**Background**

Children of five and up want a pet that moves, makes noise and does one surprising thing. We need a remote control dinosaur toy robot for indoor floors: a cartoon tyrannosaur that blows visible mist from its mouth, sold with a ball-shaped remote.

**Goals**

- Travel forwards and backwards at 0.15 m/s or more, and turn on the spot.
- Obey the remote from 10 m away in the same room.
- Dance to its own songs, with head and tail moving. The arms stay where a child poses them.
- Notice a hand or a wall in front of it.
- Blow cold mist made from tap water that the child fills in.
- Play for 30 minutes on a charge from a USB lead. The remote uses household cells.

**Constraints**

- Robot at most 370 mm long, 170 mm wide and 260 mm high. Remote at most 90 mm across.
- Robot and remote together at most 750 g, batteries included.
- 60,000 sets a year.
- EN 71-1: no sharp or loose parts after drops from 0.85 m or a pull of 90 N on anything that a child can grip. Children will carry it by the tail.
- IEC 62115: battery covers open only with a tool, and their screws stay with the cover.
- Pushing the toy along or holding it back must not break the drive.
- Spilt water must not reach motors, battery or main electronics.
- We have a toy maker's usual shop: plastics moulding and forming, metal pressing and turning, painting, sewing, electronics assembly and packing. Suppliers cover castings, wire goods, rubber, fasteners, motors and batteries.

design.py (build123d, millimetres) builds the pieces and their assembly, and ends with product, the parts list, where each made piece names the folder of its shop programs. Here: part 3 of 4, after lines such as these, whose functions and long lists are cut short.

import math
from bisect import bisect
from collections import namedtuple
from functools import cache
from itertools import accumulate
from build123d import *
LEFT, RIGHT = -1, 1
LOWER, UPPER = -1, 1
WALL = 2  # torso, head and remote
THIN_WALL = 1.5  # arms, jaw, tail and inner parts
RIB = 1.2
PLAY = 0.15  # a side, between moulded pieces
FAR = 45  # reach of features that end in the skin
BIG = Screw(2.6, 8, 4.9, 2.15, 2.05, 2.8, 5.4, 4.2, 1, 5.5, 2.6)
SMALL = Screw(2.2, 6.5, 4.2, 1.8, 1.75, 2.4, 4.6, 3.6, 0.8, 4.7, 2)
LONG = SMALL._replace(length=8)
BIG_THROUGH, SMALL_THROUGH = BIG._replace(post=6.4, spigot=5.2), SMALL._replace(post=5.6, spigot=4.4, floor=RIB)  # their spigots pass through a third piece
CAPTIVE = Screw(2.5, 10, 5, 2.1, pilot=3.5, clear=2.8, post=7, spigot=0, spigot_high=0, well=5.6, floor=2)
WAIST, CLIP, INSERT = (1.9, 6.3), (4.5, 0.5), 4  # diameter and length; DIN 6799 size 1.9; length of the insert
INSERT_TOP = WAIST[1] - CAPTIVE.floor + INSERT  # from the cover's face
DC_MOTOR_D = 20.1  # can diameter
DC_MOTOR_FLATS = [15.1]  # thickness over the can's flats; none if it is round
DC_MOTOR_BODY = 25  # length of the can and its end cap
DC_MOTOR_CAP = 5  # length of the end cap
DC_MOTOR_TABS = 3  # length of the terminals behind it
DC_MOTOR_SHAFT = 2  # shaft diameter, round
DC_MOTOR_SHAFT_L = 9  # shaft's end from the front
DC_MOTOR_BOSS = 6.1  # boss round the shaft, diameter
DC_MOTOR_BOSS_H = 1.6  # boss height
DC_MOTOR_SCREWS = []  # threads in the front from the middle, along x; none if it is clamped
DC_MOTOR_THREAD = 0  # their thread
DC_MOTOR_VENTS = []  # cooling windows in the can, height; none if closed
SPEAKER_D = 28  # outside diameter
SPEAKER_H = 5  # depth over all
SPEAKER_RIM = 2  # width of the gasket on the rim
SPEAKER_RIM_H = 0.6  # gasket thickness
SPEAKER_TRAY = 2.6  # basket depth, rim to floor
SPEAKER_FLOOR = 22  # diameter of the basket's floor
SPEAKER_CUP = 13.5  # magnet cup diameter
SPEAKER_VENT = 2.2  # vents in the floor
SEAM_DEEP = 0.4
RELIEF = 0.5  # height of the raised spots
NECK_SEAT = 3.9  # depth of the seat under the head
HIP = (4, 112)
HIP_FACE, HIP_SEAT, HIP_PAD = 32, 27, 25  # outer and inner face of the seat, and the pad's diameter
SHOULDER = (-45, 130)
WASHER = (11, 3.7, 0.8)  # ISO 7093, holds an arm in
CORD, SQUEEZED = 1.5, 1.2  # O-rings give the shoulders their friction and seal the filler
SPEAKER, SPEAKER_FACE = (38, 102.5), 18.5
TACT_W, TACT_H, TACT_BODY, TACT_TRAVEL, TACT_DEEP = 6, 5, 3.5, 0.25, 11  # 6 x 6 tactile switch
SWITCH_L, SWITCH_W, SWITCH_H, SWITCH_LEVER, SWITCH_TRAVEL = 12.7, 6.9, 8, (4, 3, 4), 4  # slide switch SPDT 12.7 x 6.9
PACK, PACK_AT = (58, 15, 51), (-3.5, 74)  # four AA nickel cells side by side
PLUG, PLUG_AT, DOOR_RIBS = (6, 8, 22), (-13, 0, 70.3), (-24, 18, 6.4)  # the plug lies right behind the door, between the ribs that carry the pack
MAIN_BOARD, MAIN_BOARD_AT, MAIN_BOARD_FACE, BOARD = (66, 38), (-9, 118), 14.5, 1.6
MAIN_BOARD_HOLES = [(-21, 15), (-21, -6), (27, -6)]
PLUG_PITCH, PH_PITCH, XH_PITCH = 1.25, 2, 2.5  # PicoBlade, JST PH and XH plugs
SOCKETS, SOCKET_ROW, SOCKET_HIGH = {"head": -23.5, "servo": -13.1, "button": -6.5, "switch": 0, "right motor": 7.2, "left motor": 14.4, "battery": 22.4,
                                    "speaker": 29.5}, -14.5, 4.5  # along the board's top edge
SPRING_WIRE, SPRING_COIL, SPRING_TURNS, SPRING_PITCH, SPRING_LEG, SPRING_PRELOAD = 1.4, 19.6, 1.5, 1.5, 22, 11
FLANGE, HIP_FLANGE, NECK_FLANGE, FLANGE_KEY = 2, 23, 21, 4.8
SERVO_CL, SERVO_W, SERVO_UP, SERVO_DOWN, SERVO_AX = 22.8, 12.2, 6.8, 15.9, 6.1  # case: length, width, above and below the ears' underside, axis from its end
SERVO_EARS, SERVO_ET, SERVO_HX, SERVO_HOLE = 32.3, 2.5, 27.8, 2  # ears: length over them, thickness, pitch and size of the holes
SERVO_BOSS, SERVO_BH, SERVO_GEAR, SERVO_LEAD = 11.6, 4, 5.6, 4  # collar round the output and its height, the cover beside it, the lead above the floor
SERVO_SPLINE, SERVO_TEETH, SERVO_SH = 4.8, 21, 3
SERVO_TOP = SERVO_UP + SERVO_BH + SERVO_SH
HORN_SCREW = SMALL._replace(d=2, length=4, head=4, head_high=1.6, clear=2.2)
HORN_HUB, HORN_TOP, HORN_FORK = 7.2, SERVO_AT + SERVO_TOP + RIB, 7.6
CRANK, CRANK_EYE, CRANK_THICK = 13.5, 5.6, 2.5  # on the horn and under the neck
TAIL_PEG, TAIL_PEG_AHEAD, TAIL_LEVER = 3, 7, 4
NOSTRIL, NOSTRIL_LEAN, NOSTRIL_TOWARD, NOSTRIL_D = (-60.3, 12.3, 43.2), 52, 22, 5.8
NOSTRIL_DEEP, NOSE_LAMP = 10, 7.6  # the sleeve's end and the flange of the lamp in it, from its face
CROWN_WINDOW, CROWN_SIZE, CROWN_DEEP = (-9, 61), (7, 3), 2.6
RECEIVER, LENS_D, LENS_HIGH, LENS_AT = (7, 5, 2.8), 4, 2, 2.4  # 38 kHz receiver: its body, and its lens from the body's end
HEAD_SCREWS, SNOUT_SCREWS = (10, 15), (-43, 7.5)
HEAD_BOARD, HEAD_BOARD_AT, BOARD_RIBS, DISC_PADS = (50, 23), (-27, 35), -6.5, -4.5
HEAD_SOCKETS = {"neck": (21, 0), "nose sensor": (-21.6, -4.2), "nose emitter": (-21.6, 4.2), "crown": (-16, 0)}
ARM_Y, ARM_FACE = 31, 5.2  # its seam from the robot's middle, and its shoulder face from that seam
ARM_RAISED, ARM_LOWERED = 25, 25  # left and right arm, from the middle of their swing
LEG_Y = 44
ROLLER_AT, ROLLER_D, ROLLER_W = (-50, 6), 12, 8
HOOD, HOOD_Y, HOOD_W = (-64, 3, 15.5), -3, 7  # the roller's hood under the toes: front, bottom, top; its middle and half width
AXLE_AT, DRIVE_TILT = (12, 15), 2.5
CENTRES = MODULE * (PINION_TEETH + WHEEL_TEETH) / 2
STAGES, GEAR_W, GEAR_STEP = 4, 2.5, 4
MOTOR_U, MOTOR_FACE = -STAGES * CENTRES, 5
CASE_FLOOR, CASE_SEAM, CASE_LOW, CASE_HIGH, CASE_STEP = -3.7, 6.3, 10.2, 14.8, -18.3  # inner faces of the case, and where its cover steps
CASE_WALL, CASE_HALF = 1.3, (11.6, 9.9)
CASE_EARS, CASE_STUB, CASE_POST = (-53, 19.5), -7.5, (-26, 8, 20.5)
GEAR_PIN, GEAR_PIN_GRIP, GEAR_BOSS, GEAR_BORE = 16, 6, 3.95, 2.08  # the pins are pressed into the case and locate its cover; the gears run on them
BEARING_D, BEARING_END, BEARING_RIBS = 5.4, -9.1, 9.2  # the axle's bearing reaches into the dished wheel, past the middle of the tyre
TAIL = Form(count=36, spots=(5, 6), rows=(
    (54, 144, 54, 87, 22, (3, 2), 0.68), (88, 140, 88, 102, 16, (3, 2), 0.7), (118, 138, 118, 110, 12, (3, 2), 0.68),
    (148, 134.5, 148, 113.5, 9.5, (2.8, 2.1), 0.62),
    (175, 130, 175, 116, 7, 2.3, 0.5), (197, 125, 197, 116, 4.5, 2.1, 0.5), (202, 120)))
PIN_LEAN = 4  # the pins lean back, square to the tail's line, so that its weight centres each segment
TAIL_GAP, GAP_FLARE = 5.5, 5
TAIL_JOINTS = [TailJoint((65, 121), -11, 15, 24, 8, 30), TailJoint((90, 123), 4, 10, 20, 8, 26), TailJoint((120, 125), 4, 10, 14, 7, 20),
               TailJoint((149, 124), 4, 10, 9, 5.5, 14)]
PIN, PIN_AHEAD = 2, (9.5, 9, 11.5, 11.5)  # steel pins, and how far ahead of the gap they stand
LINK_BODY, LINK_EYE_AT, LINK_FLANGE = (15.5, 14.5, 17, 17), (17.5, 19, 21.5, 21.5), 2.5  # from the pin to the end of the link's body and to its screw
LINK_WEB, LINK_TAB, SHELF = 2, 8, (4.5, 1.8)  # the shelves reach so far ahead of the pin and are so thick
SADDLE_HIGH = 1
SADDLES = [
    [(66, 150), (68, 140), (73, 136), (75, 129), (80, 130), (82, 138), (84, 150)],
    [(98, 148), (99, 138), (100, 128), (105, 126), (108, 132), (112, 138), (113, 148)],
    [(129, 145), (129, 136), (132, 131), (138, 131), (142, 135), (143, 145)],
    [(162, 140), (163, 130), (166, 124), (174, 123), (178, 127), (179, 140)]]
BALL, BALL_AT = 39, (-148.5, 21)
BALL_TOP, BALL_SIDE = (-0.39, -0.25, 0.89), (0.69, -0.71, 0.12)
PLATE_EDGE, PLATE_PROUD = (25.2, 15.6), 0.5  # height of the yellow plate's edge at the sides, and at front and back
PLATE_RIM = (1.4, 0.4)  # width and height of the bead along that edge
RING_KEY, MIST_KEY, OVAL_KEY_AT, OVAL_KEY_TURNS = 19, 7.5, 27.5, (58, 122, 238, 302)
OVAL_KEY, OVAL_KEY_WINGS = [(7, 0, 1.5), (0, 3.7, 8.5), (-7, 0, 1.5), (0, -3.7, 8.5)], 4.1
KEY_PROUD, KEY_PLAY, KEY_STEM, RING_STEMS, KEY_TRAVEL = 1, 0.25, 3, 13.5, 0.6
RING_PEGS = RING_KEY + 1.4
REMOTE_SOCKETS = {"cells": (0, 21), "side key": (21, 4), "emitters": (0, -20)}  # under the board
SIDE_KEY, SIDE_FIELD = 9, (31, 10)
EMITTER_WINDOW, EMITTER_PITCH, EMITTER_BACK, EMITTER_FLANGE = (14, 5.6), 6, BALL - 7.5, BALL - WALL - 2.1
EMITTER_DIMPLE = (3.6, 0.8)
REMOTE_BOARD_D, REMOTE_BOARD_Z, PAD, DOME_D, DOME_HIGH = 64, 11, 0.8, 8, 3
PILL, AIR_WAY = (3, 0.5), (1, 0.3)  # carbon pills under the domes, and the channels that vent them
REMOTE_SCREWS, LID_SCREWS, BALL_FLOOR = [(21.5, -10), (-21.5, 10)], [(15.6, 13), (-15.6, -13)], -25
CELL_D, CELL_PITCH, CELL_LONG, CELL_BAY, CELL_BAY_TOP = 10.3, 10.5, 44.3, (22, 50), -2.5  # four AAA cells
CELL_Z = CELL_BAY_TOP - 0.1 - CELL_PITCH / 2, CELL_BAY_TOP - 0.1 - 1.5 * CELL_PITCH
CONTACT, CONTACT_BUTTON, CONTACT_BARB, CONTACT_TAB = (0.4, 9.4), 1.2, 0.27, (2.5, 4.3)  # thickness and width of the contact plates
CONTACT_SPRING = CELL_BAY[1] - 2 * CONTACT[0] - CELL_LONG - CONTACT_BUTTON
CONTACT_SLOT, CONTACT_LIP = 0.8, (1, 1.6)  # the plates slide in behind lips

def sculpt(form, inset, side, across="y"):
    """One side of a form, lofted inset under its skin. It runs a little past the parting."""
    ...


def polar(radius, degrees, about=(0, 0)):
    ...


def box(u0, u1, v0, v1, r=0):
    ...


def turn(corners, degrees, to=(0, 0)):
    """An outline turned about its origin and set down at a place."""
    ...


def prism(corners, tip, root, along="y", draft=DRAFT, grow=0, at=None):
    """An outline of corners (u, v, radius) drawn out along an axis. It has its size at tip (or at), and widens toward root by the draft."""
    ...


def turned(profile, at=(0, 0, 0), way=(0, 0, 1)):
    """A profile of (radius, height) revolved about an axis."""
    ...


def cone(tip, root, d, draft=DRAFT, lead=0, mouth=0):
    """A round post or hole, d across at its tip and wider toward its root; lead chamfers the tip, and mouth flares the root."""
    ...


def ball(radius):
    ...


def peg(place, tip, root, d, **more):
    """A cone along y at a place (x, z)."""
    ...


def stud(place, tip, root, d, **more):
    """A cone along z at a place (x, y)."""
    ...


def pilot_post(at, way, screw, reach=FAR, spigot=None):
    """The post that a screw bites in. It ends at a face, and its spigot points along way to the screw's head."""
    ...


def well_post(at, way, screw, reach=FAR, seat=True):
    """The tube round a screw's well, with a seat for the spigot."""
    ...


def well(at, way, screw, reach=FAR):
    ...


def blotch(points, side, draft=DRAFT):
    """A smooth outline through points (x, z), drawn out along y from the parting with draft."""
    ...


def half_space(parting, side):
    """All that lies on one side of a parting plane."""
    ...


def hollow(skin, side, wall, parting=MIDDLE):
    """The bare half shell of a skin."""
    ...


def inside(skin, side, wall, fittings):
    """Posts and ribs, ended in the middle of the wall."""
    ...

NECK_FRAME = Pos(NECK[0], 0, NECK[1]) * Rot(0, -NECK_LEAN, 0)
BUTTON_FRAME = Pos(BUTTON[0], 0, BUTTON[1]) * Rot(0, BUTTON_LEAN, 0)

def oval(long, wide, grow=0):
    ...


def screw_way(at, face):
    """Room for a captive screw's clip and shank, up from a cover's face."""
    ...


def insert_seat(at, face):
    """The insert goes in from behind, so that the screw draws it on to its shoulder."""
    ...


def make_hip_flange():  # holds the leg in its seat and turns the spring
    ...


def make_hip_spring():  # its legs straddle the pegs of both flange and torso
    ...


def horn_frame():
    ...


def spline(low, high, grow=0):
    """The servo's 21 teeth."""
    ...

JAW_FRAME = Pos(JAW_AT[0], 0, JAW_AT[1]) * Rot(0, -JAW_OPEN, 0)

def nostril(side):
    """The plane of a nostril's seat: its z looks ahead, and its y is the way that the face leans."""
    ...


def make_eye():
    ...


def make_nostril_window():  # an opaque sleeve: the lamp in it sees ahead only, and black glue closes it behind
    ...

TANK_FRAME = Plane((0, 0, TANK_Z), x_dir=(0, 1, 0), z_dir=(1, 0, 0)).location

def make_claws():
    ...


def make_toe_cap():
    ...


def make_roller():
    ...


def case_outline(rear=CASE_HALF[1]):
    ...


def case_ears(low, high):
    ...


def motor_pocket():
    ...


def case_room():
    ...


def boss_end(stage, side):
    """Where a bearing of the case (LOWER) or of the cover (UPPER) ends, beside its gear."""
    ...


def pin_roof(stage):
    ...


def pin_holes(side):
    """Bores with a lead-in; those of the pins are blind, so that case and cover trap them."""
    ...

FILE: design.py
def make_gear_case():
    with BuildPart() as case:
        add(prism(case_outline(), CASE_FLOOR - CASE_WALL, CASE_SEAM, "z", at=CASE_SEAM))
        add(case_ears(CASE_SEAM - THIN_WALL, CASE_SEAM))
        add([stud((u, 0), CASE_STUB, CASE_SEAM - 1, SMALL.post, lead=0.3) for u in CASE_EARS])
        add(stud((0, 0), BEARING_END, CASE_FLOOR - 0.5, BEARING_D))
        add([prism(turn(box(-BEARING_RIBS, BEARING_RIBS, -RIB / 2, RIB / 2), a), BEARING_END + 0.3, CASE_FLOOR - 0.5, "z") for a in (30, 90, 150)])
        add(case_room(), mode=Mode.SUBTRACT)
        add([stud((-k * CENTRES, 0), boss_end(k, LOWER), CASE_FLOOR - 0.5, GEAR_BOSS, draft=0.55) for k in range(1, STAGES)])
        add([motor_pocket(), stud((MOTOR_U, 0), 0, CASE_SEAM + 1, DC_MOTOR_BOSS + 0.04, draft=0)], mode=Mode.SUBTRACT)
        add([*pin_holes(LOWER), *(stud((u, 0), CASE_STUB - 1, CASE_SEAM, SMALL.pilot - 0.25, draft=0.55, mouth=0.2) for u in CASE_EARS)], mode=Mode.SUBTRACT)
    return case.part


def cover_room():
    return prism(case_outline(), CASE_LOW, CASE_SEAM, "z", grow=-CASE_WALL, at=CASE_SEAM) + prism(case_outline(CASE_STEP + CASE_WALL), CASE_HIGH, CASE_SEAM,
        "z", grow=-CASE_WALL - 0.01, at=CASE_SEAM)


def make_gear_cover():
    with BuildPart() as cover:
        add(prism(case_outline(), CASE_LOW + CASE_WALL, CASE_SEAM, "z", at=CASE_SEAM))
        add(prism(case_outline(CASE_STEP + CASE_WALL), CASE_HIGH + CASE_WALL, CASE_LOW + 0.5, "z", grow=-0.15, at=CASE_LOW))
        add(case_ears(CASE_SEAM, CASE_SEAM + THIN_WALL))
        add([stud((CASE_POST[0], v), CASE_POST[2], CASE_HIGH + 0.5, SMALL.post) for v in (-CASE_POST[1], CASE_POST[1])])  # for the foot's low screw, left or right
        add(cover_room(), mode=Mode.SUBTRACT)
        for k in range(1, STAGES):
            wall = (CASE_HIGH if k > 1 else CASE_LOW) + 0.5
            add([stud((-k * CENTRES, 0), end, wall, GEAR_BOSS, draft=0.55) for end in (boss_end(k, UPPER), max(pin_roof(k), wall) + 0.8)])
        add([*pin_holes(UPPER), *(stud((u, 0), 0, 20, SMALL.clear, draft=0) for u in CASE_EARS)], mode=Mode.SUBTRACT)
        add([stud((CASE_POST[0], v), CASE_HIGH - 0.2, CASE_POST[2], SMALL.pilot - 0.1, draft=0.55, mouth=0.2) for v in (-CASE_POST[1], CASE_POST[1])],
            mode=Mode.SUBTRACT)
    return cover.part


def hinge_at(k):
    x, z = TAIL_JOINTS[k].at
    return polar(PIN_AHEAD[k], 180 - PIN_LEAN, (x, z))


def link_frame(k):
    x, z = hinge_at(k)
    return Pos(x, 0, z) * Rot(0, PIN_LEAN, 0)


def tail_gap(k, way, inset, side):
    """All that lies behind (way 1) or ahead of (way -1) an end wall at gap k."""
    joint, edge = TAIL_JOINTS[k], -way * TAIL_GAP / 2
    return prism(turn(box(*sorted((edge, way * 170)), -80, 80), -joint.lean, joint.at), -12 * side, side * 36, draft=GAP_FLARE, grow=inset, at=0)


def link_window(k, side):
    """The opening in a rear wall; the link stops on its sides."""
    joint = TAIL_JOINTS[k]
    edge = turn([(0, joint.wide / 2), (14, joint.wide / 2)], joint.swing)
    fan = prism([*edge, *((u, -v) for u, v in edge[::-1])], -joint.high, joint.high, "z", draft=0)
    return link_frame(k) * (fan & prism(box(-5, 20, -joint.high / 2, joint.high / 2), side * 9, -side, grow=0.12))


def pin_seat(k):
    reach = TAIL_JOINTS[k].pin / 2 + 0.25
    return link_frame(k) * stud((0, 0), -reach, reach, PIN + 0.15, draft=0)


def pin_shelves(k, side):
    """Ribs above and below the link's eye, each with half of the pin's seat and a stop for the pin's end."""
    joint, seat = TAIL_JOINTS[k], pin_seat(k)
    rib = lambda u0, u1, low, high, way: prism(turn(box(u0, u1, *sorted((way * low, way * high))), -PIN_LEAN, hinge_at(k)), 0, side * 30, draft=0.55)
    low = joint.high / 2 + 0.3
    return [(rib(-SHELF[0], 14, low, low + SHELF[1], way) + rib(-RIB / 2, RIB / 2, low + 1, joint.pin / 2 + 3, way)) - seat for way in (-1, 1)]


def tail_skin(k):
    @cache
    def skin(inset, side):
        behind = [tail_gap(k + 1, 1, inset, side)] if k + 1 < len(TAIL_JOINTS) else []
        return sculpt(TAIL, inset, side).cut(tail_gap(k, -1, inset, side), *behind)
    return skin


def tail_screw(k):
    x, z = polar(LINK_EYE_AT[k], -PIN_LEAN, hinge_at(k))
    return x, LINK_WEB / 2, z


def tail_cuts(k, side):
    joint = TAIL_JOINTS[k]
    slot = link_frame(k) * prism(box(PIN_AHEAD[k] - 4, LINK_BODY[k] + 2.5, -joint.high / 2, joint.high / 2), side * (joint.wide / 2 + 0.08), -side, grow=0.05, draft=1)
    return [slot, *([link_window(k + 1, side)] if k + 1 < len(TAIL_JOINTS) else [])], [well(tail_screw(k), (0, 1, 0), SMALL_THROUGH)] * (side == RIGHT)


def tail_half(k, side):
    skin, (x, y, z) = tail_skin(k), tail_screw(k)
    fittings = [well_post((x, y, z), (0, 1, 0), SMALL_THROUGH, seat=False) if side == RIGHT else pilot_post((x, -y, z), (0, 1, 0), SMALL_THROUGH,
        spigot=LINK_WEB - 0.1)]
    if k + 1 < len(TAIL_JOINTS):
        fittings += pin_shelves(k + 1, side)
    openings, wells = tail_cuts(k, side)
    with BuildPart() as half:
        add(hollow(skin, side, THIN_WALL))
        add((blotch(SADDLES[k], side) & sculpt(TAIL, -SADDLE_HIGH, side)) - sculpt(TAIL, SEAM_DEEP, side))
        add(openings, mode=Mode.SUBTRACT)
        add(inside(skin, side, THIN_WALL, fittings))
        if wells:
            add(wells, mode=Mode.SUBTRACT)
    return half.part


def link_bore():
    return stud((0, 0), -40, 40, PIN - 0.05, draft=0)


def tail_link(k):
    joint, eye = TAIL_JOINTS[k], LINK_EYE_AT[k]
    high, wide = joint.high / 2, joint.wide / 2
    with BuildPart() as link:
        Cylinder(min(wide, 3) - 0.05, joint.high - 0.4)
        for side in (LEFT, RIGHT):
            add(prism(box(0, LINK_BODY[k], -high, high), side * wide, 0, at=0))
        add(prism(box(1, eye + LINK_TAB / 2, -LINK_TAB / 2, LINK_TAB / 2, 3), -LINK_WEB / 2, LINK_WEB / 2, draft=0))  # tab, clamped by the segment's screw
        for side in (LEFT, RIGHT):
            add(prism(box(3, eye + 1, LINK_FLANGE - high, high - LINK_FLANGE, 0.6), side * LINK_WEB / 2, side * (wide + 1)), mode=Mode.SUBTRACT)
        if k == 0:  # the lever whose peg runs in the horn's fork
            low, front = HORN_TOP + 0.5, -TAIL_PEG_AHEAD - TAIL_LEVER / 2
            add([prism(box(front, -1, low, low + TAIL_LEVER), side * TAIL_LEVER / 2, 0, at=0) for side in (LEFT, RIGHT)])
            add(stud((-TAIL_PEG_AHEAD, 0), HORN_TOP - CRANK_THICK - 0.3, low + 0.5, TAIL_PEG, draft=0, lead=0.3))
        add([link_bore(), peg((eye, 0), -2, 2, SMALL_THROUGH.spigot + 0.15, draft=0)], mode=Mode.SUBTRACT)
    return link.part


def make_left_first_segment():
    return tail_half(0, LEFT)


def make_right_first_segment():
    return tail_half(0, RIGHT)


def make_left_second_segment():
    return tail_half(1, LEFT)


def make_right_second_segment():
    return tail_half(1, RIGHT)


def make_left_third_segment():
    return tail_half(2, LEFT)


def make_right_third_segment():
    return tail_half(2, RIGHT)


def make_left_tail_tip():
    return tail_half(3, LEFT)


def make_right_tail_tip():
    return tail_half(3, RIGHT)


def make_first_link():
    return tail_link(0)


def make_second_link():
    return tail_link(1)


def make_third_link():
    return tail_link(2)


def make_fourth_link():
    return tail_link(3)


BALL_FRAME = Plane((*BALL_AT, BALL), x_dir=Vector(BALL_SIDE) - Vector(BALL_TOP).normalized() * Vector(BALL_SIDE).dot(Vector(BALL_TOP).normalized()),
                   z_dir=BALL_TOP).location
PAD_TOP = REMOTE_BOARD_Z + BOARD + PAD
STEM_FOOT, PILL_FACE = PAD_TOP + DOME_HIGH, PAD_TOP - PAD + KEY_TRAVEL
MIST_KEY_SEAT = BALL - WALL - RIB - KEY_TRAVEL - 0.15  # the ring key travels down to its flange


def above_plate_edge(shift=0):
    side, end = PLATE_EDGE
    reach = math.sqrt(BALL ** 2 - end ** 2)
    radius = (reach ** 2 + (side - end) ** 2) / (2 * (side - end))
    return prism(box(-60, 60, -60, 60), 2, 60, "z", draft=0) - cone((-70, 0, side - radius), (70, 0, side - radius), 2 * (radius + shift), draft=0)


def key_spots():
    return [(0, 0), *(polar(RING_STEMS, a) for a in range(0, 360, 90)), *(polar(OVAL_KEY_AT, a) for a in OVAL_KEY_TURNS)]


def oval_key_outline(grow, low=15, high=45):
    return prism(turn(OVAL_KEY, 0, (OVAL_KEY_AT, 0)), high, low, "z", draft=0.55, grow=grow, at=28)


def plate_holes():
    return [stud((0, 0), 45, 25, 2 * (RING_KEY + KEY_PLAY) - 0.2, draft=0.55), *(oval_key_outline(KEY_PLAY).rotate(Axis.Z, a) for a in OVAL_KEY_TURNS)]


def make_key_plate():
    with BuildPart() as plate:
        add((ball(BALL + PLATE_PROUD + PLATE_RIM[1]) - ball(BALL - WALL + 0.05)) & above_plate_edge())
        add(above_plate_edge(PLATE_RIM[0]) - ball(BALL + PLATE_PROUD), mode=Mode.SUBTRACT)
        add([pilot_post((*at, PAD_TOP), (0, 0, -1), BIG_THROUGH, 25, PAD + BOARD + BIG.spigot_high) & ball(BALL - 0.5) for at in REMOTE_SCREWS])
        add([stud((0, y), 27.5, 40, 1.8) & ball(BALL - 0.5) for y in (-RING_PEGS, RING_PEGS)])  # keep the ring key from turning
        add(plate_holes(), mode=Mode.SUBTRACT)
    return plate.part


def key_cap(outline, flange, top=BALL + PLATE_PROUD + KEY_PROUD):
    """A key that follows the ball, with a flange under the plate."""
    under = BALL - WALL - 0.1
    return ((outline & ball(top)) + (flange & ball(under))) - ball(under - RIB)


def make_ring_key():
    with BuildPart() as key:
        add(key_cap(stud((0, 0), 45, 25, 2 * RING_KEY - 0.2, draft=0.55), stud((0, 0), 45, 25, 2 * RING_KEY + 2.4, draft=0.55)))
        add((stud((0, 0), 45, 25, 2 * (RING_KEY - THIN_WALL) - 0.4) - stud((0, 0), 25, 45, 2 * (MIST_KEY + KEY_PLAY + THIN_WALL) + 0.4)) & ball(BALL),
            mode=Mode.SUBTRACT)
        add([stud(at, STEM_FOOT, 42, KEY_STEM) & ball(BALL + PLATE_PROUD) for at in key_spots()[1:5]])
        add(stud((0, 0), 45, 25, 2 * (MIST_KEY + KEY_PLAY), draft=0.55), mode=Mode.SUBTRACT)
        add([prism(box(-1.2, 1.2, *sorted((way * (RING_PEGS - 1.1), way * 25))), 20, 40, "z", draft=0) for way in (-1, 1)], mode=Mode.SUBTRACT)
    return key.part


def make_mist_key():
    under = MIST_KEY_SEAT
    with BuildPart() as key:
        add((stud((0, 0), 45, 25, 2 * MIST_KEY, draft=0.55) & ball(BALL + PLATE_PROUD + KEY_PROUD + 0.3)) + (stud((0, 0), 45, 25, 2 * MIST_KEY + 2.4,
            draft=0.55) & ball(under)))
        add([ball(under - RIB), stud((0, 0), BALL - 0.5, 25, 2 * (MIST_KEY - THIN_WALL))], mode=Mode.SUBTRACT)
        add(stud((0, 0), STEM_FOOT, BALL, KEY_STEM))
    return key.part


def make_oval_key():
    with BuildPart() as key:
        wings = prism(box(OVAL_KEY_AT - 3, OVAL_KEY_AT + 1.2, -OVAL_KEY_WINGS, OVAL_KEY_WINGS), 45, 15, "z", draft=0.55, at=28)
        add(key_cap(oval_key_outline(0), oval_key_outline(0) + wings))
        add(stud((OVAL_KEY_AT, 0), STEM_FOOT, 42, KEY_STEM) & ball(BALL - 1))
    return key.part


def equator_cuts():
    """Seats of the side key and of the emitters' window, half in each shell."""
    return [cone((BALL - 5, 0, 0), (BALL + 2, 0, 0), SIDE_KEY + 2 * KEY_PLAY, draft=0), prism(oval(*EMITTER_WINDOW, 0.08), -BALL - 2, 5 - BALL, draft=0)]


def side_fields(side):
    """The raised, lens-shaped fields at both sides."""
    long, high = SIDE_FIELD
    lens = Face(Wire([Edge.make_three_point_arc((0, -long, 0), (0, 0, side * high), (0, long, 0)), Edge.make_line((0, long, 0), (0, -long, 0))]))
    return ((Solid.extrude(lens.moved(Pos(-FAR, 0, 0)), (2 * FAR, 0, 0)) & ball(BALL + RELIEF)) - ball(BALL - SEAM_DEEP)).solids()


def make_ball_band():
    with BuildPart() as band:
        add((ball(BALL) - ball(BALL - WALL)) & half_space(Plane.XY, UPPER))
        add(side_fields(UPPER))
        add([above_plate_edge(), *equator_cuts(), *plate_holes()], mode=Mode.SUBTRACT)
    return band.part


def contact_slot(x, cells, end, stop, mouth):
    """A slot in an end wall for a plate so many cells wide, and the gap between its lips. The plate slides in from the mouth up to the stop."""
    half, wall = (CONTACT[1] + CELL_PITCH * (cells - 1)) / 2 + 0.05, CELL_BAY[1] / 2
    rooms = (half, wall - CONTACT_SLOT, wall), (half - CONTACT_LIP[0], wall - CONTACT[0] - CONTACT_SPRING - 0.5, wall - CONTACT[0])
    return [prism(box(x - wide, x + wide, *sorted((end * front, end * back))), stop, mouth, "z", draft=0.55) for wide, front, back in rooms]


def cell_bay():
    """With the slots of the three plates that go in from its mouth; a ledge parts the bridge from the wired plates over it."""
    wide, long, mouth = CELL_BAY[0] / 2, CELL_BAY[1] / 2 - CONTACT_SLOT - CONTACT_LIP[1], BALL_FLOOR - 1
    upper, lower = (z + CONTACT[1] / 2 for z in CELL_Z)
    slots = [(-CELL_PITCH / 2, 1, -1, upper), (CELL_PITCH / 2, 1, -1, upper), (0, 2, 1, lower)]
    rooms = box(-wide, wide, -long, long), box(-CELL_PITCH / 2 - 2.2, -CELL_PITCH / 2 + 2.2, 0, long + 1.1)  # the second lets a cell's pip pass the ledge
    return [*(prism(room, CELL_BAY_TOP, mouth, "z", draft=0.55) for room in rooms), *(cut for slot in slots for cut in contact_slot(*slot, mouth))]


def base_wells():
    return [*cell_bay(), *(cut for at in LID_SCREWS for cut in screw_way(at, BALL_FLOOR)),
            *(well((*at, REMOTE_BOARD_Z), (0, 0, -1), BIG) for at in REMOTE_SCREWS)]


def base_skin(inset):
    return ball(BALL - inset) & half_space(Plane.XY.offset(BALL_FLOOR + inset), UPPER)


SIDE_SWITCH, SIDE_KEY_SEAT = BALL - 12, math.sqrt((BALL - WALL) ** 2 - (SIDE_KEY / 2 + 1.2) ** 2) - 0.1


def make_ball_base():
    fittings = [well_post((*at, REMOTE_BOARD_Z), (0, 0, -1), BIG_THROUGH) for at in REMOTE_SCREWS]
    fittings += [stud(at, BALL_FLOOR + INSERT_TOP + 0.3, -FAR, CAPTIVE.post) for at in LID_SCREWS]
    fittings += [prism(box(-CELL_BAY[0] / 2, CELL_BAY[0] / 2, -CELL_BAY[1] / 2, CELL_BAY[1] / 2, 0.6), CELL_BAY_TOP + THIN_WALL, -FAR, "z", draft=0.55,
                       grow=RIB + 0.1)]
    fittings += [stud(polar(OVAL_KEY_AT + 2.5, a), REMOTE_BOARD_Z, -FAR, KEY_STEM) for a in OVAL_KEY_TURNS]  # under the board
    fittings += [prism(box(SIDE_SWITCH - 1, SIDE_SWITCH + 1.2, -2.4, 2.4), 3, -FAR, "z", draft=0.55, at=0)]  # behind the side key's switch
    fittings += [prism(box(CELL_BAY[0] / 2 + 0.6, SIDE_SWITCH, -RIB / 2, RIB / 2), -1, -FAR, "z", draft=0.55)]  # and its web
    lugs = [prism(turn(box(BALL - WALL - 2, BALL - WALL - 0.2, -1.5, 1.5), a), 2, -20, "z") for a in (30, 150, 210, 330)]  # centre the band
    with BuildPart() as base:
        add((base_skin(0) & half_space(Plane.XY, LOWER)) - base_skin(WALL))
        add([fitting & base_skin(WALL / 2) for fitting in fittings + lugs])
        add(side_fields(LOWER))
        add([*equator_cuts(), *base_wells()], mode=Mode.SUBTRACT)
        add([insert_seat(at, BALL_FLOOR) for at in LID_SCREWS], mode=Mode.SUBTRACT)
        add([cut for way in (-1, 1) for cut in contact_slot(way * CELL_PITCH / 2, 1, 1, CELL_Z[0] - CONTACT[1] / 2, 0)], mode=Mode.SUBTRACT)  # through the roof
    return base.part


def lid_wells():
    return [well((*at, BALL_FLOOR), (0, 0, -1), CAPTIVE, 20) for at in LID_SCREWS]


def make_cell_lid():
    fittings = [well_post((*at, BALL_FLOOR), (0, 0, -1), CAPTIVE, 20, False) for at in LID_SCREWS]
    fittings += [prism(box(-CELL_BAY[0] / 2 + 1, CELL_BAY[0] / 2 - 1, y - RIB / 2, y + RIB / 2), CELL_BAY_TOP - 2 * CELL_PITCH - 0.25, -FAR, "z")
                 for y in (-12, 12)]  # on the cells
    with BuildPart() as lid:
        add((ball(BALL) - ball(BALL - WALL)) & stud((0, 0), -FAR, BALL_FLOOR, 2 * math.sqrt(BALL ** 2 - BALL_FLOOR ** 2) - 1.5))
        add([fitting & ball(BALL - WALL / 2) for fitting in fittings])
        add(lid_wells(), mode=Mode.SUBTRACT)
    return lid.part

def make_side_key():
    with BuildPart() as key:
        r, seat = SIDE_KEY / 2, SIDE_KEY_SEAT
        with BuildSketch(Plane.XZ):
            Polygon((0, SIDE_SWITCH + RIB + TACT_H), (1.4, SIDE_SWITCH + RIB + TACT_H), (1.5, BALL - 0.3), (r - RIB, BALL - 0.3), (r - RIB + 0.1, seat - 1),
                    (r + 1.2, seat - 1), (r + 1.2, seat),
                    (r, seat), (r - 0.07, BALL + 0.6), (r - 0.8, BALL + 1.2), (0, BALL + 1.4), align=None)
        revolve(axis=Axis.Z)
    return key.part


def emitter_seats():
    return [stud((x, 0), EMITTER_BACK + 5.3, EMITTER_BACK + 1, 3.05, draft=0, mouth=0.2) for x in (-EMITTER_PITCH / 2, EMITTER_PITCH / 2)]


def make_emitter_window():
    with BuildPart() as pane:
        add(prism(oval(*EMITTER_WINDOW), BALL + 1, EMITTER_FLANGE, "z", at=EMITTER_FLANGE) & ball(BALL + 0.2).rotate(Axis.X, 90))
        add(prism(oval(*EMITTER_WINDOW), EMITTER_BACK + 1, EMITTER_FLANGE, "z", at=EMITTER_FLANGE))
        add(prism(oval(*EMITTER_WINDOW, 1), EMITTER_FLANGE, EMITTER_FLANGE + 1, "z", draft=0))  # flange behind the shells
        add(emitter_seats(), mode=Mode.SUBTRACT)
        add([stud((x, 0), BALL - EMITTER_DIMPLE[1], BALL + 1, EMITTER_DIMPLE[0], draft=20) for x in (-EMITTER_PITCH / 2, EMITTER_PITCH / 2)], mode=Mode.SUBTRACT)
    return pane.part


def dome_room(at):
    r, tip = DOME_D / 2 - 0.5, PILL_FACE + PILL[1]
    return turned([(0, tip), (PILL[0] / 2 + 0.1, tip), (PILL[0] / 2 + 0.15, PAD_TOP + 1.2), (2, PAD_TOP + 1.2), (r, PAD_TOP - 0.4), (r, PAD_TOP - PAD - 1),
                   (0, PAD_TOP - PAD - 1)], (*at, 0))


def make_keypad():  # silicone domes, each moulded on to a carbon pill
    wide, deep = AIR_WAY
    with BuildPart() as pad:
        add(stud((0, 0), PAD_TOP - PAD, PAD_TOP, REMOTE_BOARD_D + 1, draft=0))
        add([prism(turn(box(-FAR, FAR, -wide / 2, wide / 2), a), PAD_TOP - PAD + deep, PAD_TOP - PAD, "z", draft=0) for a in (0, 90, *OVAL_KEY_TURNS[:2])],
            mode=Mode.SUBTRACT)
        add([turned([(0, PAD_TOP - 0.2), (DOME_D / 2 + 0.1, PAD_TOP - 0.2), (2.3, PAD_TOP + 1.7), (2.2, STEM_FOOT), (0, STEM_FOOT)], (*at, 0))
             for at in key_spots()])
        add([*map(dome_room, key_spots()), *(stud(at, 0, 20, BIG_THROUGH.spigot + 0.2, draft=0) for at in REMOTE_SCREWS)], mode=Mode.SUBTRACT)
    return pad.part


def make_pill():
    with BuildPart() as pill:
        Cylinder(PILL[0] / 2, PILL[1], align=(Align.CENTER, Align.CENTER, Align.MIN))
    return pill.part


def make_remote_board():
    with BuildPart() as board:
        with BuildSketch():
            Circle(REMOTE_BOARD_D / 2)
            with Locations(*REMOTE_SCREWS):
                Circle(BIG_THROUGH.spigot / 2 + 0.1, mode=Mode.SUBTRACT)
        extrude(amount=BOARD)
    return board.part


def make_cell():  # AAA
    with BuildPart() as cell:
        Cylinder(CELL_D / 2, CELL_LONG - 1.2, align=(Align.CENTER, Align.CENTER, Align.MIN))
        chamfer(cell.edges().filter_by(GeomType.CIRCLE), 0.4)
        Cylinder(1.85, CELL_LONG, align=(Align.CENTER, Align.CENTER, Align.MIN))
    return cell.part


def contact(places, upright=False):
    """A bought contact plate with a conical spring or a button at each place along x; the springs are drawn pressed.

    A barb on each of the edges that slide bites into the slot, and a single plate has a solder tab.
    """
    long, wide = CONTACT[1] + CELL_PITCH * (len(places) - 1), CONTACT[1]
    edge = (wide if upright else long) / 2
    with BuildPart() as plate:
        with BuildSketch():
            Rectangle(long, wide)
            Polygon((edge, -1), (edge + CONTACT_BARB, 0), (edge, 1), (-edge, 1), (-edge - CONTACT_BARB, 0), (-edge, -1), rotation=90 * upright, align=None)
            if len(places) == 1:
                with Locations((0, wide / 2)):
                    Rectangle(*CONTACT_TAB, align=(Align.CENTER, Align.MIN))
        extrude(amount=CONTACT[0])
        for x, sprung in places:
            with Locations((x, 0, CONTACT[0])):
                Cone(*((3.5, 2, CONTACT_SPRING) if sprung else (2.2, 1.6, CONTACT_BUTTON)), align=(Align.CENTER, Align.CENTER, Align.MIN))
                if sprung:
                    Cone(3, 1.5, CONTACT_SPRING, align=(Align.CENTER, Align.CENTER, Align.MIN), mode=Mode.SUBTRACT)
    return plate.part


def make_double_contact():
    return contact([(-CELL_PITCH / 2, True), (CELL_PITCH / 2, False)], upright=True)


def make_bridge_contact():
    return contact([(-CELL_PITCH / 2, True), (CELL_PITCH / 2, False)])


def make_plus_contact():
    return contact([(0, False)])


def make_minus_contact():
    return contact([(0, True)])


def bare_board(size, holes):
    with BuildPart() as board:
        with BuildSketch():
            RectangleRounded(*size, 3)
            with Locations(*holes):
                Circle(SMALL.clear / 2, mode=Mode.SUBTRACT)
        extrude(amount=BOARD)
    return board.part


def make_main_board():
    return bare_board(MAIN_BOARD, MAIN_BOARD_HOLES)


HEAD_BOARD_HOLES = [(SNOUT_SCREWS[0] - HEAD_BOARD_AT[0], y) for y in (-SNOUT_SCREWS[1], SNOUT_SCREWS[1])]


def make_head_board():
    return bare_board(HEAD_BOARD, HEAD_BOARD_HOLES)


# Bought parts, modelled simply.
def tapping_screw(screw):
    r, head, high = screw.d / 2, screw.head / 2, screw.head_high
    with BuildPart() as part:
        with BuildSketch(Plane.XZ):
            Polygon((0, -screw.length), (0.2, -screw.length), (r, 0.8 * screw.d - screw.length), (r, 0), (head, 0), (head, 0.55 * high), (0.67 * head, high),
                    (0, high), align=None)
        revolve(axis=Axis.Z)
        with BuildSketch(Plane.XY.offset(high)):
            Rectangle(screw.d, 0.5)
            Rectangle(0.5, screw.d)
        extrude(amount=-high / 2, mode=Mode.SUBTRACT)
    return part.part


def machine_screw(screw, waist=()):
    r, head, high = screw.d / 2, screw.head / 2, screw.head_high
    shank = [(r, -waist[1]), (waist[0] / 2, -waist[1]), (waist[0] / 2, 0)] if waist else [(r, 0)]
    with BuildPart() as part:
        with BuildSketch(Plane.XZ):
            Polygon((0, -screw.length), (0.75 * r, -screw.length), (r, 0.25 * r - screw.length), *shank, (head, 0), (head, 0.45 * high), (0.6 * head, high),
                    (0, high), align=None)
        revolve(axis=Axis.Z)
        with BuildSketch(Plane.XY.offset(high)):
            Rectangle(screw.d, 0.5)
            Rectangle(0.5, screw.d)
        extrude(amount=-high / 2, mode=Mode.SUBTRACT)
    return part.part


def make_clip():
    with BuildPart() as clip:
        with BuildSketch():
            Circle(CLIP[0] / 2)
            Circle(WAIST[0] / 2, mode=Mode.SUBTRACT)
            Rectangle(CLIP[0], 0.85 * WAIST[0], align=(Align.MIN, Align.CENTER), mode=Mode.SUBTRACT)
        extrude(amount=CLIP[1])
    return clip.part


def make_insert():
    with BuildPart() as insert:
        with BuildSketch():
            Circle(CAPTIVE.pilot / 2)
            Circle(CAPTIVE.d / 2, mode=Mode.SUBTRACT)
        extrude(amount=-INSERT)
    return insert.part


def make_servo_case():
    mid = SERVO_AX - SERVO_CL / 2
    with BuildPart() as case:
        with Locations((mid, 0, (SERVO_UP - SERVO_DOWN) / 2)):
            Box(SERVO_CL, SERVO_W, SERVO_UP + SERVO_DOWN)
        fillet(case.edges().filter_by(Axis.Z), 0.6)
        with BuildSketch():
            with Locations((mid, 0)):
                RectangleRounded(SERVO_EARS, SERVO_W, 1)
                with GridLocations(SERVO_HX, 0, 2, 1):
                    Circle(SERVO_HOLE / 2, mode=Mode.SUBTRACT)
        extrude(amount=SERVO_ET)
        with BuildSketch(Plane.XY.offset(SERVO_UP)):
            Circle(SERVO_BOSS / 2)
            with Locations((-SERVO_BOSS / 2 - 0.8, 0)):
                Circle(SERVO_GEAR / 2)
        extrude(amount=SERVO_BH)
        with Locations((0, 0, SERVO_UP + SERVO_BH)):
            Hole(SERVO_SPLINE / 2 + 0.2, 2)
        with Locations((SERVO_AX, 0, SERVO_LEAD - SERVO_DOWN)):
            Box(3, 3.9, 1.7, mode=Mode.SUBTRACT)  # where the lead comes out
    return case.part


def make_servo_output():
    with BuildPart() as output:
        add(stud((0, 0), SERVO_TOP - SERVO_SH - 2, SERVO_TOP - SERVO_SH + 0.3, SERVO_SPLINE + 0.1, draft=0))
        add(spline(SERVO_TOP - SERVO_SH, SERVO_TOP))
        with Locations((0, 0, SERVO_TOP)):
            Hole(HORN_SCREW.d / 2, SERVO_SH + 1)
    return output.part


def dowel(long):
    with BuildPart() as pin:
        Cylinder(PIN / 2, long, align=(Align.CENTER, Align.CENTER, Align.MIN))
        chamfer(pin.edges().filter_by(GeomType.CIRCLE), 0.2)
    return pin.part


def o_ring(bore, cord=CORD):
    with BuildPart() as ring:
        Torus((bore + cord) / 2, cord / 2)
    return ring.part


def make_washer():
    with BuildPart() as washer:
        with BuildSketch():
            Circle(WASHER[0] / 2)
            Circle(WASHER[1] / 2, mode=Mode.SUBTRACT)
        extrude(amount=WASHER[2])
    return washer.part


def dc_motor_helper(width, top, length):
    with BuildSketch(Plane.XY.offset(top)) as outline:
        Circle(width / 2)
        for flats in DC_MOTOR_FLATS:
            Rectangle(width + 1, flats + width - DC_MOTOR_D, mode=Mode.INTERSECT)
    return extrude(outline.sketch, -length)


def make_dc_motor_motor():
    top = Align.CENTER, Align.CENTER, Align.MAX
    with BuildPart() as motor:
        add(dc_motor_helper(DC_MOTOR_D, 0, DC_MOTOR_BODY - DC_MOTOR_CAP))
        fillet(motor.faces().sort_by(Axis.Z)[-1].edges(), 0.9)  # the can is drawn from sheet
        add(dc_motor_helper(DC_MOTOR_D - 1, DC_MOTOR_CAP - DC_MOTOR_BODY, DC_MOTOR_CAP))  # plastic end cap
        Cylinder(DC_MOTOR_BOSS / 2, DC_MOTOR_BOSS_H, align=(Align.CENTER, Align.CENTER, Align.MIN))
        Cylinder(DC_MOTOR_SHAFT / 2 + 0.02, 2 * DC_MOTOR_BOSS_H + 2, mode=Mode.SUBTRACT)
        with Locations((0, 0, -DC_MOTOR_BODY)):
            Cylinder(DC_MOTOR_BOSS / 2, DC_MOTOR_TABS / 2, align=top)  # rear bearing
        with Locations((-DC_MOTOR_D * 0.33, 0, -DC_MOTOR_BODY), (DC_MOTOR_D * 0.33, 0, -DC_MOTOR_BODY)):
            Box(0.4, DC_MOTOR_D * 0.1, DC_MOTOR_TABS, align=top)  # terminals
        for x in DC_MOTOR_SCREWS:
            with Locations((x, 0, 0)):
                Cylinder(DC_MOTOR_THREAD / 2, 6, mode=Mode.SUBTRACT)
        for high in DC_MOTOR_VENTS:
            with Locations((0, DC_MOTOR_D / 2, -high), (0, -DC_MOTOR_D / 2, -high)):
                Box(DC_MOTOR_D * 0.35, 4, high, mode=Mode.SUBTRACT)
    return motor.part


def make_dc_motor_shaft():
    with BuildPart() as shaft:
        with Locations((0, 0, -DC_MOTOR_BOSS_H - 0.9)):
            Cylinder(DC_MOTOR_SHAFT / 2, DC_MOTOR_SHAFT_L + DC_MOTOR_BOSS_H + 0.9, align=(Align.CENTER, Align.CENTER, Align.MIN))
        chamfer(shaft.edges().group_by(Axis.Z)[-1], 0.2)
    return shaft.part


def make_speaker_basket():
    a, b, g = SPEAKER_D / 2 - SPEAKER_RIM - 0.8, SPEAKER_FLOOR / 2, -SPEAKER_RIM_H
    with BuildPart() as basket:
        with BuildSketch(Plane.XZ):  # 0.5 mm sheet, pressed to a tray with a flat rim
            with BuildLine():
                Polyline((0, -SPEAKER_TRAY), (b, -SPEAKER_TRAY), (a, g), (SPEAKER_D / 2, g), (SPEAKER_D / 2, g - 0.5), (a + 0.5, g - 0.5),
                         (b + 0.4, -SPEAKER_TRAY - 0.5), (0, -SPEAKER_TRAY - 0.5), close=True)
            make_face()
        revolve(axis=Axis.Z)
        with PolarLocations((SPEAKER_CUP + SPEAKER_FLOOR) / 4, 6):
            Cylinder(SPEAKER_VENT / 2, 100, mode=Mode.SUBTRACT)
        with Locations((0, 0, -SPEAKER_H)):
            Cylinder(SPEAKER_CUP / 2, SPEAKER_H - SPEAKER_TRAY, align=(Align.CENTER, Align.CENTER, Align.MIN))  # the magnet in its cup
        fillet(basket.edges().group_by(Axis.Z)[0], 0.5)
    return basket.part


def make_speaker_cone():
    a, g, c = SPEAKER_D / 2 - SPEAKER_RIM, -SPEAKER_RIM_H, SPEAKER_CUP * 0.36
    roll, low = 0.07 * SPEAKER_D, -SPEAKER_TRAY + 0.6
    with BuildPart() as cone:
        with BuildSketch(Plane.XZ):  # rim, roll, cone and dome: one curve drawn twice, 0.25 mm apart
            with BuildLine():
                for up in (0, 0.25):
                    Line((a - 0.02, g + up), (a - 0.8, g + up))
                    ThreePointArc((a - 0.8, g + up), (a - 0.8 - roll / 2, g + up + 0.1 * roll), (a - 0.8 - roll, g + up))
                    Line((a - 0.8 - roll, g + up), (c, low + up))
                    ThreePointArc((c, low + up), (c / 2, low + up + 0.19 * c), (0, low + up + 0.25 * c))
                Line((a - 0.02, g), (a - 0.02, g + 0.25))
                Line((0, low + 0.25 * c), (0, low + 0.25 * c + 0.25))
            make_face()
        revolve(axis=Axis.Z)
    return cone.part


def make_speaker_gasket():
    with BuildPart() as gasket:
        Cylinder(SPEAKER_D / 2, SPEAKER_RIM_H, align=(Align.CENTER, Align.CENTER, Align.MAX))
        Cylinder(SPEAKER_D / 2 - SPEAKER_RIM, SPEAKER_RIM_H, align=(Align.CENTER, Align.CENTER, Align.MAX), mode=Mode.SUBTRACT)
    return gasket.part


def make_speaker_terminals():
    wide = (SPEAKER_FLOOR - SPEAKER_CUP) / 2 - 0.6
    with BuildPart() as terminals:
        with Locations((0, -(SPEAKER_FLOOR + SPEAKER_CUP) / 4, -SPEAKER_TRAY - 0.5)):
            Box(SPEAKER_CUP * 0.38, wide, 0.6, align=(Align.CENTER, Align.CENTER, Align.MAX))
        with Locations((-SPEAKER_CUP * 0.1, -(SPEAKER_FLOOR + SPEAKER_CUP) / 4, -SPEAKER_TRAY - 1.1),
                       (SPEAKER_CUP * 0.1, -(SPEAKER_FLOOR + SPEAKER_CUP) / 4, -SPEAKER_TRAY - 1.1)):
            Cylinder(min(wide, SPEAKER_CUP * 0.2) * 0.4, 0.2, align=(Align.CENTER, Align.CENTER, Align.MAX))  # solder
    return terminals.part


def make_switch_body():
    with BuildPart() as body:
        Box(SWITCH_L, SWITCH_W, SWITCH_H, align=(Align.CENTER, Align.CENTER, Align.MIN))
        with Locations((0, 0, SWITCH_H)):
            Box(SWITCH_LEVER[0] + SWITCH_TRAVEL, SWITCH_LEVER[1] + 0.2, 2, mode=Mode.SUBTRACT)
        with GridLocations(4.7, 0, 3, 1):
            Box(1.2, 0.4, 3.2, align=(Align.CENTER, Align.CENTER, Align.MAX))
    return body.part


def make_switch_lever():
    with BuildPart() as lever:
        with Locations((-SWITCH_TRAVEL / 2, 0, SWITCH_H - 0.95)):
            Box(*SWITCH_LEVER[:2], SWITCH_LEVER[2] + 0.95, align=(Align.CENTER, Align.CENTER, Align.MIN))
    return lever.part


def make_tact_body():
    with BuildPart() as body:
        Box(TACT_W, TACT_W, TACT_BODY, align=(Align.CENTER, Align.CENTER, Align.MIN))
        with Locations((0, 0, TACT_BODY)):
            Cylinder(1.85, 2.1, mode=Mode.SUBTRACT)
        with Locations((0, 0, -1.1)), GridLocations(6.2, 4.5, 2, 2):
            Box(0.4, 0.7, 4.8)  # legs
    return body.part


def make_tact_button():
    with BuildPart() as button:
        add(stud((0, 0), TACT_H, TACT_BODY - 0.8, 3.5, draft=0, lead=0.15))
    return button.part


def make_emitter():  # 3 mm lamp, its flange on z = 0
    with BuildPart() as lamp:
        add(stud((0, 0), 1, 5.15, 3, draft=0))
        fillet(lamp.faces().sort_by(Axis.Z)[-1].edges(), 1.4)
        add(stud((0, 0), 0, 1, 3.8, draft=0))
        with GridLocations(2.5, 0, 2, 1):
            Box(0.5, 0.5, 4, align=(Align.CENTER, Align.CENTER, Align.MAX))
    return lamp.part


def make_receiver():  # its face on z = 0, its legs toward -x
    long, wide, thick = RECEIVER
    with BuildPart() as receiver:
        with Locations((LENS_AT - long / 2, 0, -thick / 2)):
            Box(long, wide, thick)
        Cylinder(LENS_D / 2, LENS_HIGH, align=(Align.CENTER, Align.CENTER, Align.MIN))
        fillet(receiver.faces().sort_by(Axis.Z)[-1].edges(), 1.6)
        with Locations((LENS_AT - long, 0, -thick / 2)), GridLocations(0, 2, 1, 3):
            Box(6, 0.5, 0.4)
    return receiver.part


def make_pack():
    with BuildPart() as pack:
        Box(*PACK, align=(Align.CENTER, Align.CENTER, Align.MIN))
        fillet(pack.edges().filter_by(Axis.Z), 7)
    return pack.part


def make_pack_plug():  # keyed two-pin plug in its socket
    with BuildPart() as plug:
        Box(*PLUG, align=(Align.CENTER, Align.CENTER, Align.MIN))
        with Locations((0, PLUG[1] / 2 + 0.6, PLUG[2] / 2)):
            Box(3.5, 1.2, 9)  # latch
    return plug.part


# Where the pieces stand.
SIDES = {LEFT: "left", RIGHT: "right"}
DRIVE_LEAN = polar(1, -DRIVE_TILT)
MAIN_BOARD_FRAME = Plane((MAIN_BOARD_AT[0], -MAIN_BOARD_FACE - BOARD, MAIN_BOARD_AT[1]), x_dir=(1, 0, 0), z_dir=(0, 1, 0)).location
HEAD_BOARD_FRAME = NECK_FRAME * Pos(HEAD_BOARD_AT[0], 0, HEAD_BOARD_AT[1])
NECK_FLANGE_FRAME = NECK_FRAME * Pos(0, 0, -NECK_SEAT) * Rot(180, 0, 0)
SPEAKER_FRAME = Plane((SPEAKER[0], -SPEAKER_FACE, SPEAKER[1]), x_dir=(-1, 0, 0), z_dir=(0, -1, 0)).location
MIST_FRAME = NECK_FRAME * TANK_FRAME
CROWN_FRAME = NECK_FRAME * Pos(CROWN_WINDOW[0], 0, CROWN_WINDOW[1])
MOUTH_FRAME = NECK_FRAME * JAW_FRAME
BACK_SWITCH_FRAME = BUTTON_FRAME * Pos(0, 0, -TACT_DEEP)
SIDE_KEY_FRAME = BALL_FRAME * Plane((0, 0, 0), x_dir=(0, 1, 0), z_dir=(1, 0, 0)).location
EMITTER_FRAME = BALL_FRAME * Plane.XZ.location
PLUG_FRAME = Pos(*PLUG_AT) * Rot(0, 90, 0)
SPRING_LIFT = FLANGE + SPRING_WIRE


def facing(at, way, lift=0):
    """A place whose z points along way, lifted along it."""
    return Plane(Vector(at) + Vector(way) * lift, z_dir=way).location


def inward(side, x, y, z, lift=0):
    """A place in a limb, given as in the left one; its z points to the robot's middle."""
    return facing((x, -side * y, z), (0, -side, 0), lift)


def nose_frame(side):
    """The lamp in a nostril, its legs one above the other."""
    return NECK_FRAME * nostril(side).location * Pos(0, 0, -NOSE_LAMP - 1) * Rot(0, 0, side * NOSTRIL_TOWARD)


def arm_frame(side):
    return Pos(SHOULDER[0], side * ARM_Y, SHOULDER[1]) * Rot(0, -(ARM_RAISED + ARM_LOWERED) * (side == RIGHT), 0)


def leg_frame(side):
    return Pos(0, side * LEG_Y, 0)


def hip_frame(side):
    return Plane((HIP[0], side * (HIP_SEAT - PLAY), HIP[1]), x_dir=(0, 0, -1), z_dir=(0, -side, 0)).location


def drive_frame(side):
    return Plane((AXLE_AT[0], side * LEG_Y, AXLE_AT[1]), x_dir=(DRIVE_LEAN[0], 0, DRIVE_LEAN[1]), z_dir=(0, -side, 0)).location


def roller_frame(side):
    return leg_frame(side) * inward(side, ROLLER_AT[0], HOOD_Y, ROLLER_AT[1])


def cell_end(x, z, end, turned_to=(1, 0, 0)):
    """A place on an end wall of the remote's cell bay."""
    return BALL_FRAME * Plane((x, end * CELL_BAY[1] / 2, z), x_dir=turned_to, z_dir=(0, -end, 0)).location


# Words for the product's description.
GREEN, YELLOW, WHITE, RED, BLACK = "#7ad614 plastic", "#fdc813 plastic", "white plastic", "#d7141e plastic", "black plastic"
X, Y, Z = Vector(1, 0, 0), Vector(0, 1, 0), Vector(0, 0, 1)


def made(material, finish, *names):
    return {name: {"folder": name.lower().replace(" ", "_"), "material": material, "finish": finish} for name in names}


def bought(what, *names, **more):
    return {name: {"bought": what, **more} for name in names}


def handed(*names):
    return [f"{word.title()} {name}" for name in names for word in SIDES.values()]


def copies(name, count=1, side=LEFT):
    """The copies of a piece; those of the right side follow those of the left."""
    return [f"{name}-{k + 1 + count * (side == RIGHT)}" for k in range(count)]


def own(side, *names):
    """One side's copies: of a handed piece if its name is in small letters, else of a shared one."""
    return [f"{SIDES[side].title()} {name}-1" if name.islower() else copies(name, 1, side)[0] for name in names]


def spot(frame, *at):
    return [round(v, 2) for v in (frame * Pos(*at)).position]


def heading(frame, way):
    return [round(v, 5) for v in (frame * Pos(way)).position - frame.position]


def put(what, way=None, travel=60, frame=Pos(), **more):
    return {"put": [what] if isinstance(what, str) else what, **({"from": heading(frame, way), "travel": travel} if way else {}), **more}


def group(name, *steps):
    return {"group": name, "steps": list(steps)}


def hinge(name, on, moves, frame, at=(0, 0, 0), axis=Z, **more):
    return {"name": name, "type": "hinge", "on": on, "moves": moves, "at": spot(frame, *at), "axis": heading(frame, axis), **more}


def slide(name, on, frame, axis, travel, **more):
    return {**hinge(name, on, name, frame, axis=axis, **more), "type": "slide", "range": [0, travel]}


def pins(frame, lead_out, *places):
    """Terminals, each with the point to which its wire leaves it."""
    return [[Vector(spot(frame, *at)), Vector(spot(frame, *(Vector(at) + lead_out)))] for at in places]


def socket(name, pitch, count=2):
    """The pins of a socket on the main board, from the first on."""
    return pins(MAIN_BOARD_FRAME, Z * 3, *((SOCKETS[name] + pitch * ((count - 1) / 2 - k), SOCKET_ROW, BOARD + SOCKET_HIGH) for k in range(count)))


def head_socket(name, count=2):
    u, v = HEAD_SOCKETS[name]
    return pins(HEAD_BOARD_FRAME, Z * 3, *((u, v + PLUG_PITCH * (k - (count - 1) / 2), BOARD + SOCKET_HIGH) for k in range(count)))


def remote_socket(name, across):
    return pins(BALL_FRAME, Z * -2.5, *(Vector(*REMOTE_SOCKETS[name], REMOTE_BOARD_Z - 3.5) + across * way * PLUG_PITCH / 2 for way in (-1, 1)))


def headings(points):
    legs = [Vector(), *((b - a).normalized() for a, b in zip(points, points[1:])), Vector()]
    return [(a + b).normalized() for a, b in zip(legs, legs[1:])]


def loom(d, first, last, *runs, colours=("red", "black")):
    """Wires that lie together through runs of (body, frame, points), each from a first terminal to a last."""
    bodies, middle = zip(*((body, Vector(spot(frame, *point))) for body, frame, points in runs for point in points))
    ways = headings([first[0][1], *middle, last[0][1]])[1:-1]
    across = list(accumulate(ways, lambda old, way: (old - way * old.dot(way)).normalized(), initial=Vector(1, 2, 3)))[1:]
    wires = []
    for k, (start, end) in enumerate(zip(first, last)):
        u, v = polar(0.62 * d * math.sqrt(k + 0.5), 137.5 * k)
        points = [*start, *(at + side * u + way.cross(side) * v for at, way, side in zip(middle, ways, across)), *end[::-1]]
        through = zip([bodies[0]] * 2 + [*bodies] + [bodies[-1]] * 2, points, headings(points))
        wires.append({"d": d, "finish": f"{colours[k]} rubber",
                      "through": [[body, [round(c, 2) for c in at], [round(c, 3) for c in way]] for body, at, way in through]})
    return wires


def limb_steps(side):
    """The arm, drive, leg and foot of one side, each built aside, and their fitting to that half of the torso."""
    word, into, drive = SIDES[side], Y * -side, drive_frame(side)
    one = lambda name: own(side, name)
    return [
        group(f"{word} arm", put(one("outer arm")), put(one("Claws"), into), put(one("inner arm"), into), put(copies("Arm screw", 2, side), into),
              put(one("Shoulder ring"), into)),
        group(f"{word} axle", put(one("Axle")), *(put(one(name), -into) for name in ("Clutch spring", "Output gear", "Clutch dog"))),
        group(f"{word} wheel", put(one("Wheel")), put(one("Tyre"), -into)),
        group(f"{word} drive", put(one("Gear case")), put(copies("Gear pin", STAGES - 1, side), into), put(own(side, "Motor", "Motor shaft"), -into),
              put(f"@{word} axle", into), *(put(gear, into) for gear in copies("Compound gear", STAGES - 1, side)),
              put(one("Motor pinion"), into), put(one("Gear cover"), into), put(copies("Case screw", 2, side), into), put(f"@{word} wheel", -into)),
        group(f"{word} shank", put(one("outer leg")), put(one("inner leg"), into), put(copies("Leg screw", 3, side), into)),
        group(f"{word} leg", put(one("outer foot")), put(f"@{word} drive", into), put(f"@{word} shank", into), put(one("Roller pin"), into),
              put(one("Roller"), into), put(one("inner foot"), into),
              put(copies("Foot screw", 4, side) + one("Drive screw"), into), put(one("hatch"), into), put(one("Hatch screw"), into), put(one("Toe cap"), -X),
              put(one("Toe screw"), -Z)),
        group(f"{word} side", put(one("torso")), put(f"@{word} leg", -into, 90), *(put(one(name), into) for name in ("Hip flange", "Hip spring", "Spring hub")),
              put(copies("Hip screw", 2, side), into),
              put(f"@{word} arm", -into), put(one("Shoulder washer"), into), put(one("Shoulder screw"), into),
              *([put(["Power switch-1", "Power lever-1"], into)] if side == RIGHT else []))]


TAIL_NAMES = ["first segment", "second segment", "third segment", "tail tip"]
LINK_NAMES = ["First", "Second", "Third", "Fourth"]


def tail_steps(k):
    link, pin, behind = f"{LINK_NAMES[k]} link-1", f"{LINK_NAMES[k]} pin-1", TAIL_NAMES[k + 1:k + 2]
    return [group(link, put(link), put(pin, Z, frame=link_frame(k))),
            group(TAIL_NAMES[k], put(own(LEFT, TAIL_NAMES[k])), *(put(f"@{name}", Y) for name in [*behind, link]), put(own(RIGHT, TAIL_NAMES[k]), Y),
                  put(f"Tail screw-{k + 1}", Y))]


def head_steps():
    up, down, ahead = (dict(way=way, travel=80, frame=NECK_FRAME) for way in (Z, -Z, -X))
    lamps = {LEFT: "Nose sensor-1", RIGHT: "Nose emitter-1"}
    return [
        group("mist disc", put("Mist disc-1"), put("Disc seal-1", **ahead)),
        group("mist unit", put("Tank-1"), *(put(copy, **ahead)
                                            for copy in ("Wick spring-1", "Tank lid-1", "Wick-1", "@mist disc", "Disc retainer-1",
                                                copies("Retainer screw", 2), "Spout ring-1")), put("Filler ring-1", X, frame=NECK_FRAME)),
        *(group(f"{word} nostril", put(own(side, "Nostril window")), put(lamps[side], X, frame=NECK_FRAME)) for side, word in SIDES.items()),
        group("skull", put("Skull-1"), put("Crown window-1", **down), put("Receiver-1", **down), *(put(f"@{word} nostril", **ahead) for word in SIDES.values()),
              *(put(own(side, "Eye"), Y * side, 30) for side in SIDES)),
        group("jaw", put("Jaw-1"), put("Tongue-1", Z, frame=MOUTH_FRAME), put("Lower teeth-1", Z, frame=MOUTH_FRAME)),
        group("head", put("Throat-1"), put("@mist unit", **up), put("Head board-1", **up), put("@skull", **up),
              put(copies("Head screw", 2) + copies("Snout screw", 2), **down),
              put("@jaw", **ahead), put("Upper teeth-1", **ahead), put("Filler plug-1", X, frame=NECK_FRAME),
              put("Neck flange-1", **down), put(copies("Neck screw", 2), **down))]


def cover_steps(name, cover, side, frame):
    """A cover with its two captive screws."""
    return group(name, put(cover), put(copies("Cover screw", 2, side), -Z, frame=frame), put(copies("Cover clip", 2, side), -X, 8, frame))


def sway_steps():
    """Head and tail are hooked to the servo on the bench, and the three go into the torso together."""
    up, down = (dict(way=way, travel=30, frame=horn_frame()) for way in (Z, -Z))
    unhook = [heading(NECK_FRAME, Z * 7), heading(NECK_FRAME, Y * 60)]
    return [group("horn", put("Servo horn-1"), put("Neck rod-1", **up), put("Rod cap-1", **down)),
            group("servo", put(["Servo-1", "Servo output-1"]), put("@horn", **up), put("Horn screw-1", **up)),
            group("head and tail", put("@head"), put("@servo", path=unhook), put("Rod cap-2", -Z, 20, NECK_FRAME), put(f"@{TAIL_NAMES[0]}", **up))]


def remote_steps():
    up, down = (dict(way=way, travel=70, frame=BALL_FRAME) for way in (Z, -Z))
    return [
        group("emitters", put("Emitter window-1"), put(copies("Emitter", 2), -Z, frame=EMITTER_FRAME)),
        group("keypad", put("Keypad-1"), put(copies("Carbon pill", len(key_spots())), **down)),
        group("keys", put("Key plate-1"), *(put(copy, **down)
                                            for copy in ("Ring key-1", "Mist key-1", copies("Oval key", 4), "Ball band-1", "@keypad", "Remote board-1"))),
        cover_steps("cell lid", "Cell lid-1", RIGHT, BALL_FRAME),
        group("remote", put("Ball base-1"), put([*copies("Double contact", 2), "Bridge contact-1"], **down),
              *(put(copy, **up) for copy in (copies("Cover insert", 2, RIGHT), ["Plus contact-1", "Minus contact-1"], ["Tact switch-2", "Tact plunger-2"],
                                             "Side key-1", "@emitters", "@keys")),
              *(put(copy, **down) for copy in (copies("Remote screw", 2), *copies("Cell", 4), "@cell lid")))]


if __name__ == "__main__":
    big, small, long = tapping_screw(BIG), tapping_screw(SMALL), tapping_screw(LONG)
    claws, eye, sleeve, hip_flange, hip_spring, toe_cap, roller = make_claws(), make_eye(), make_nostril_window(), make_hip_flange(), make_hip_spring(), make_toe_cap(), make_roller()
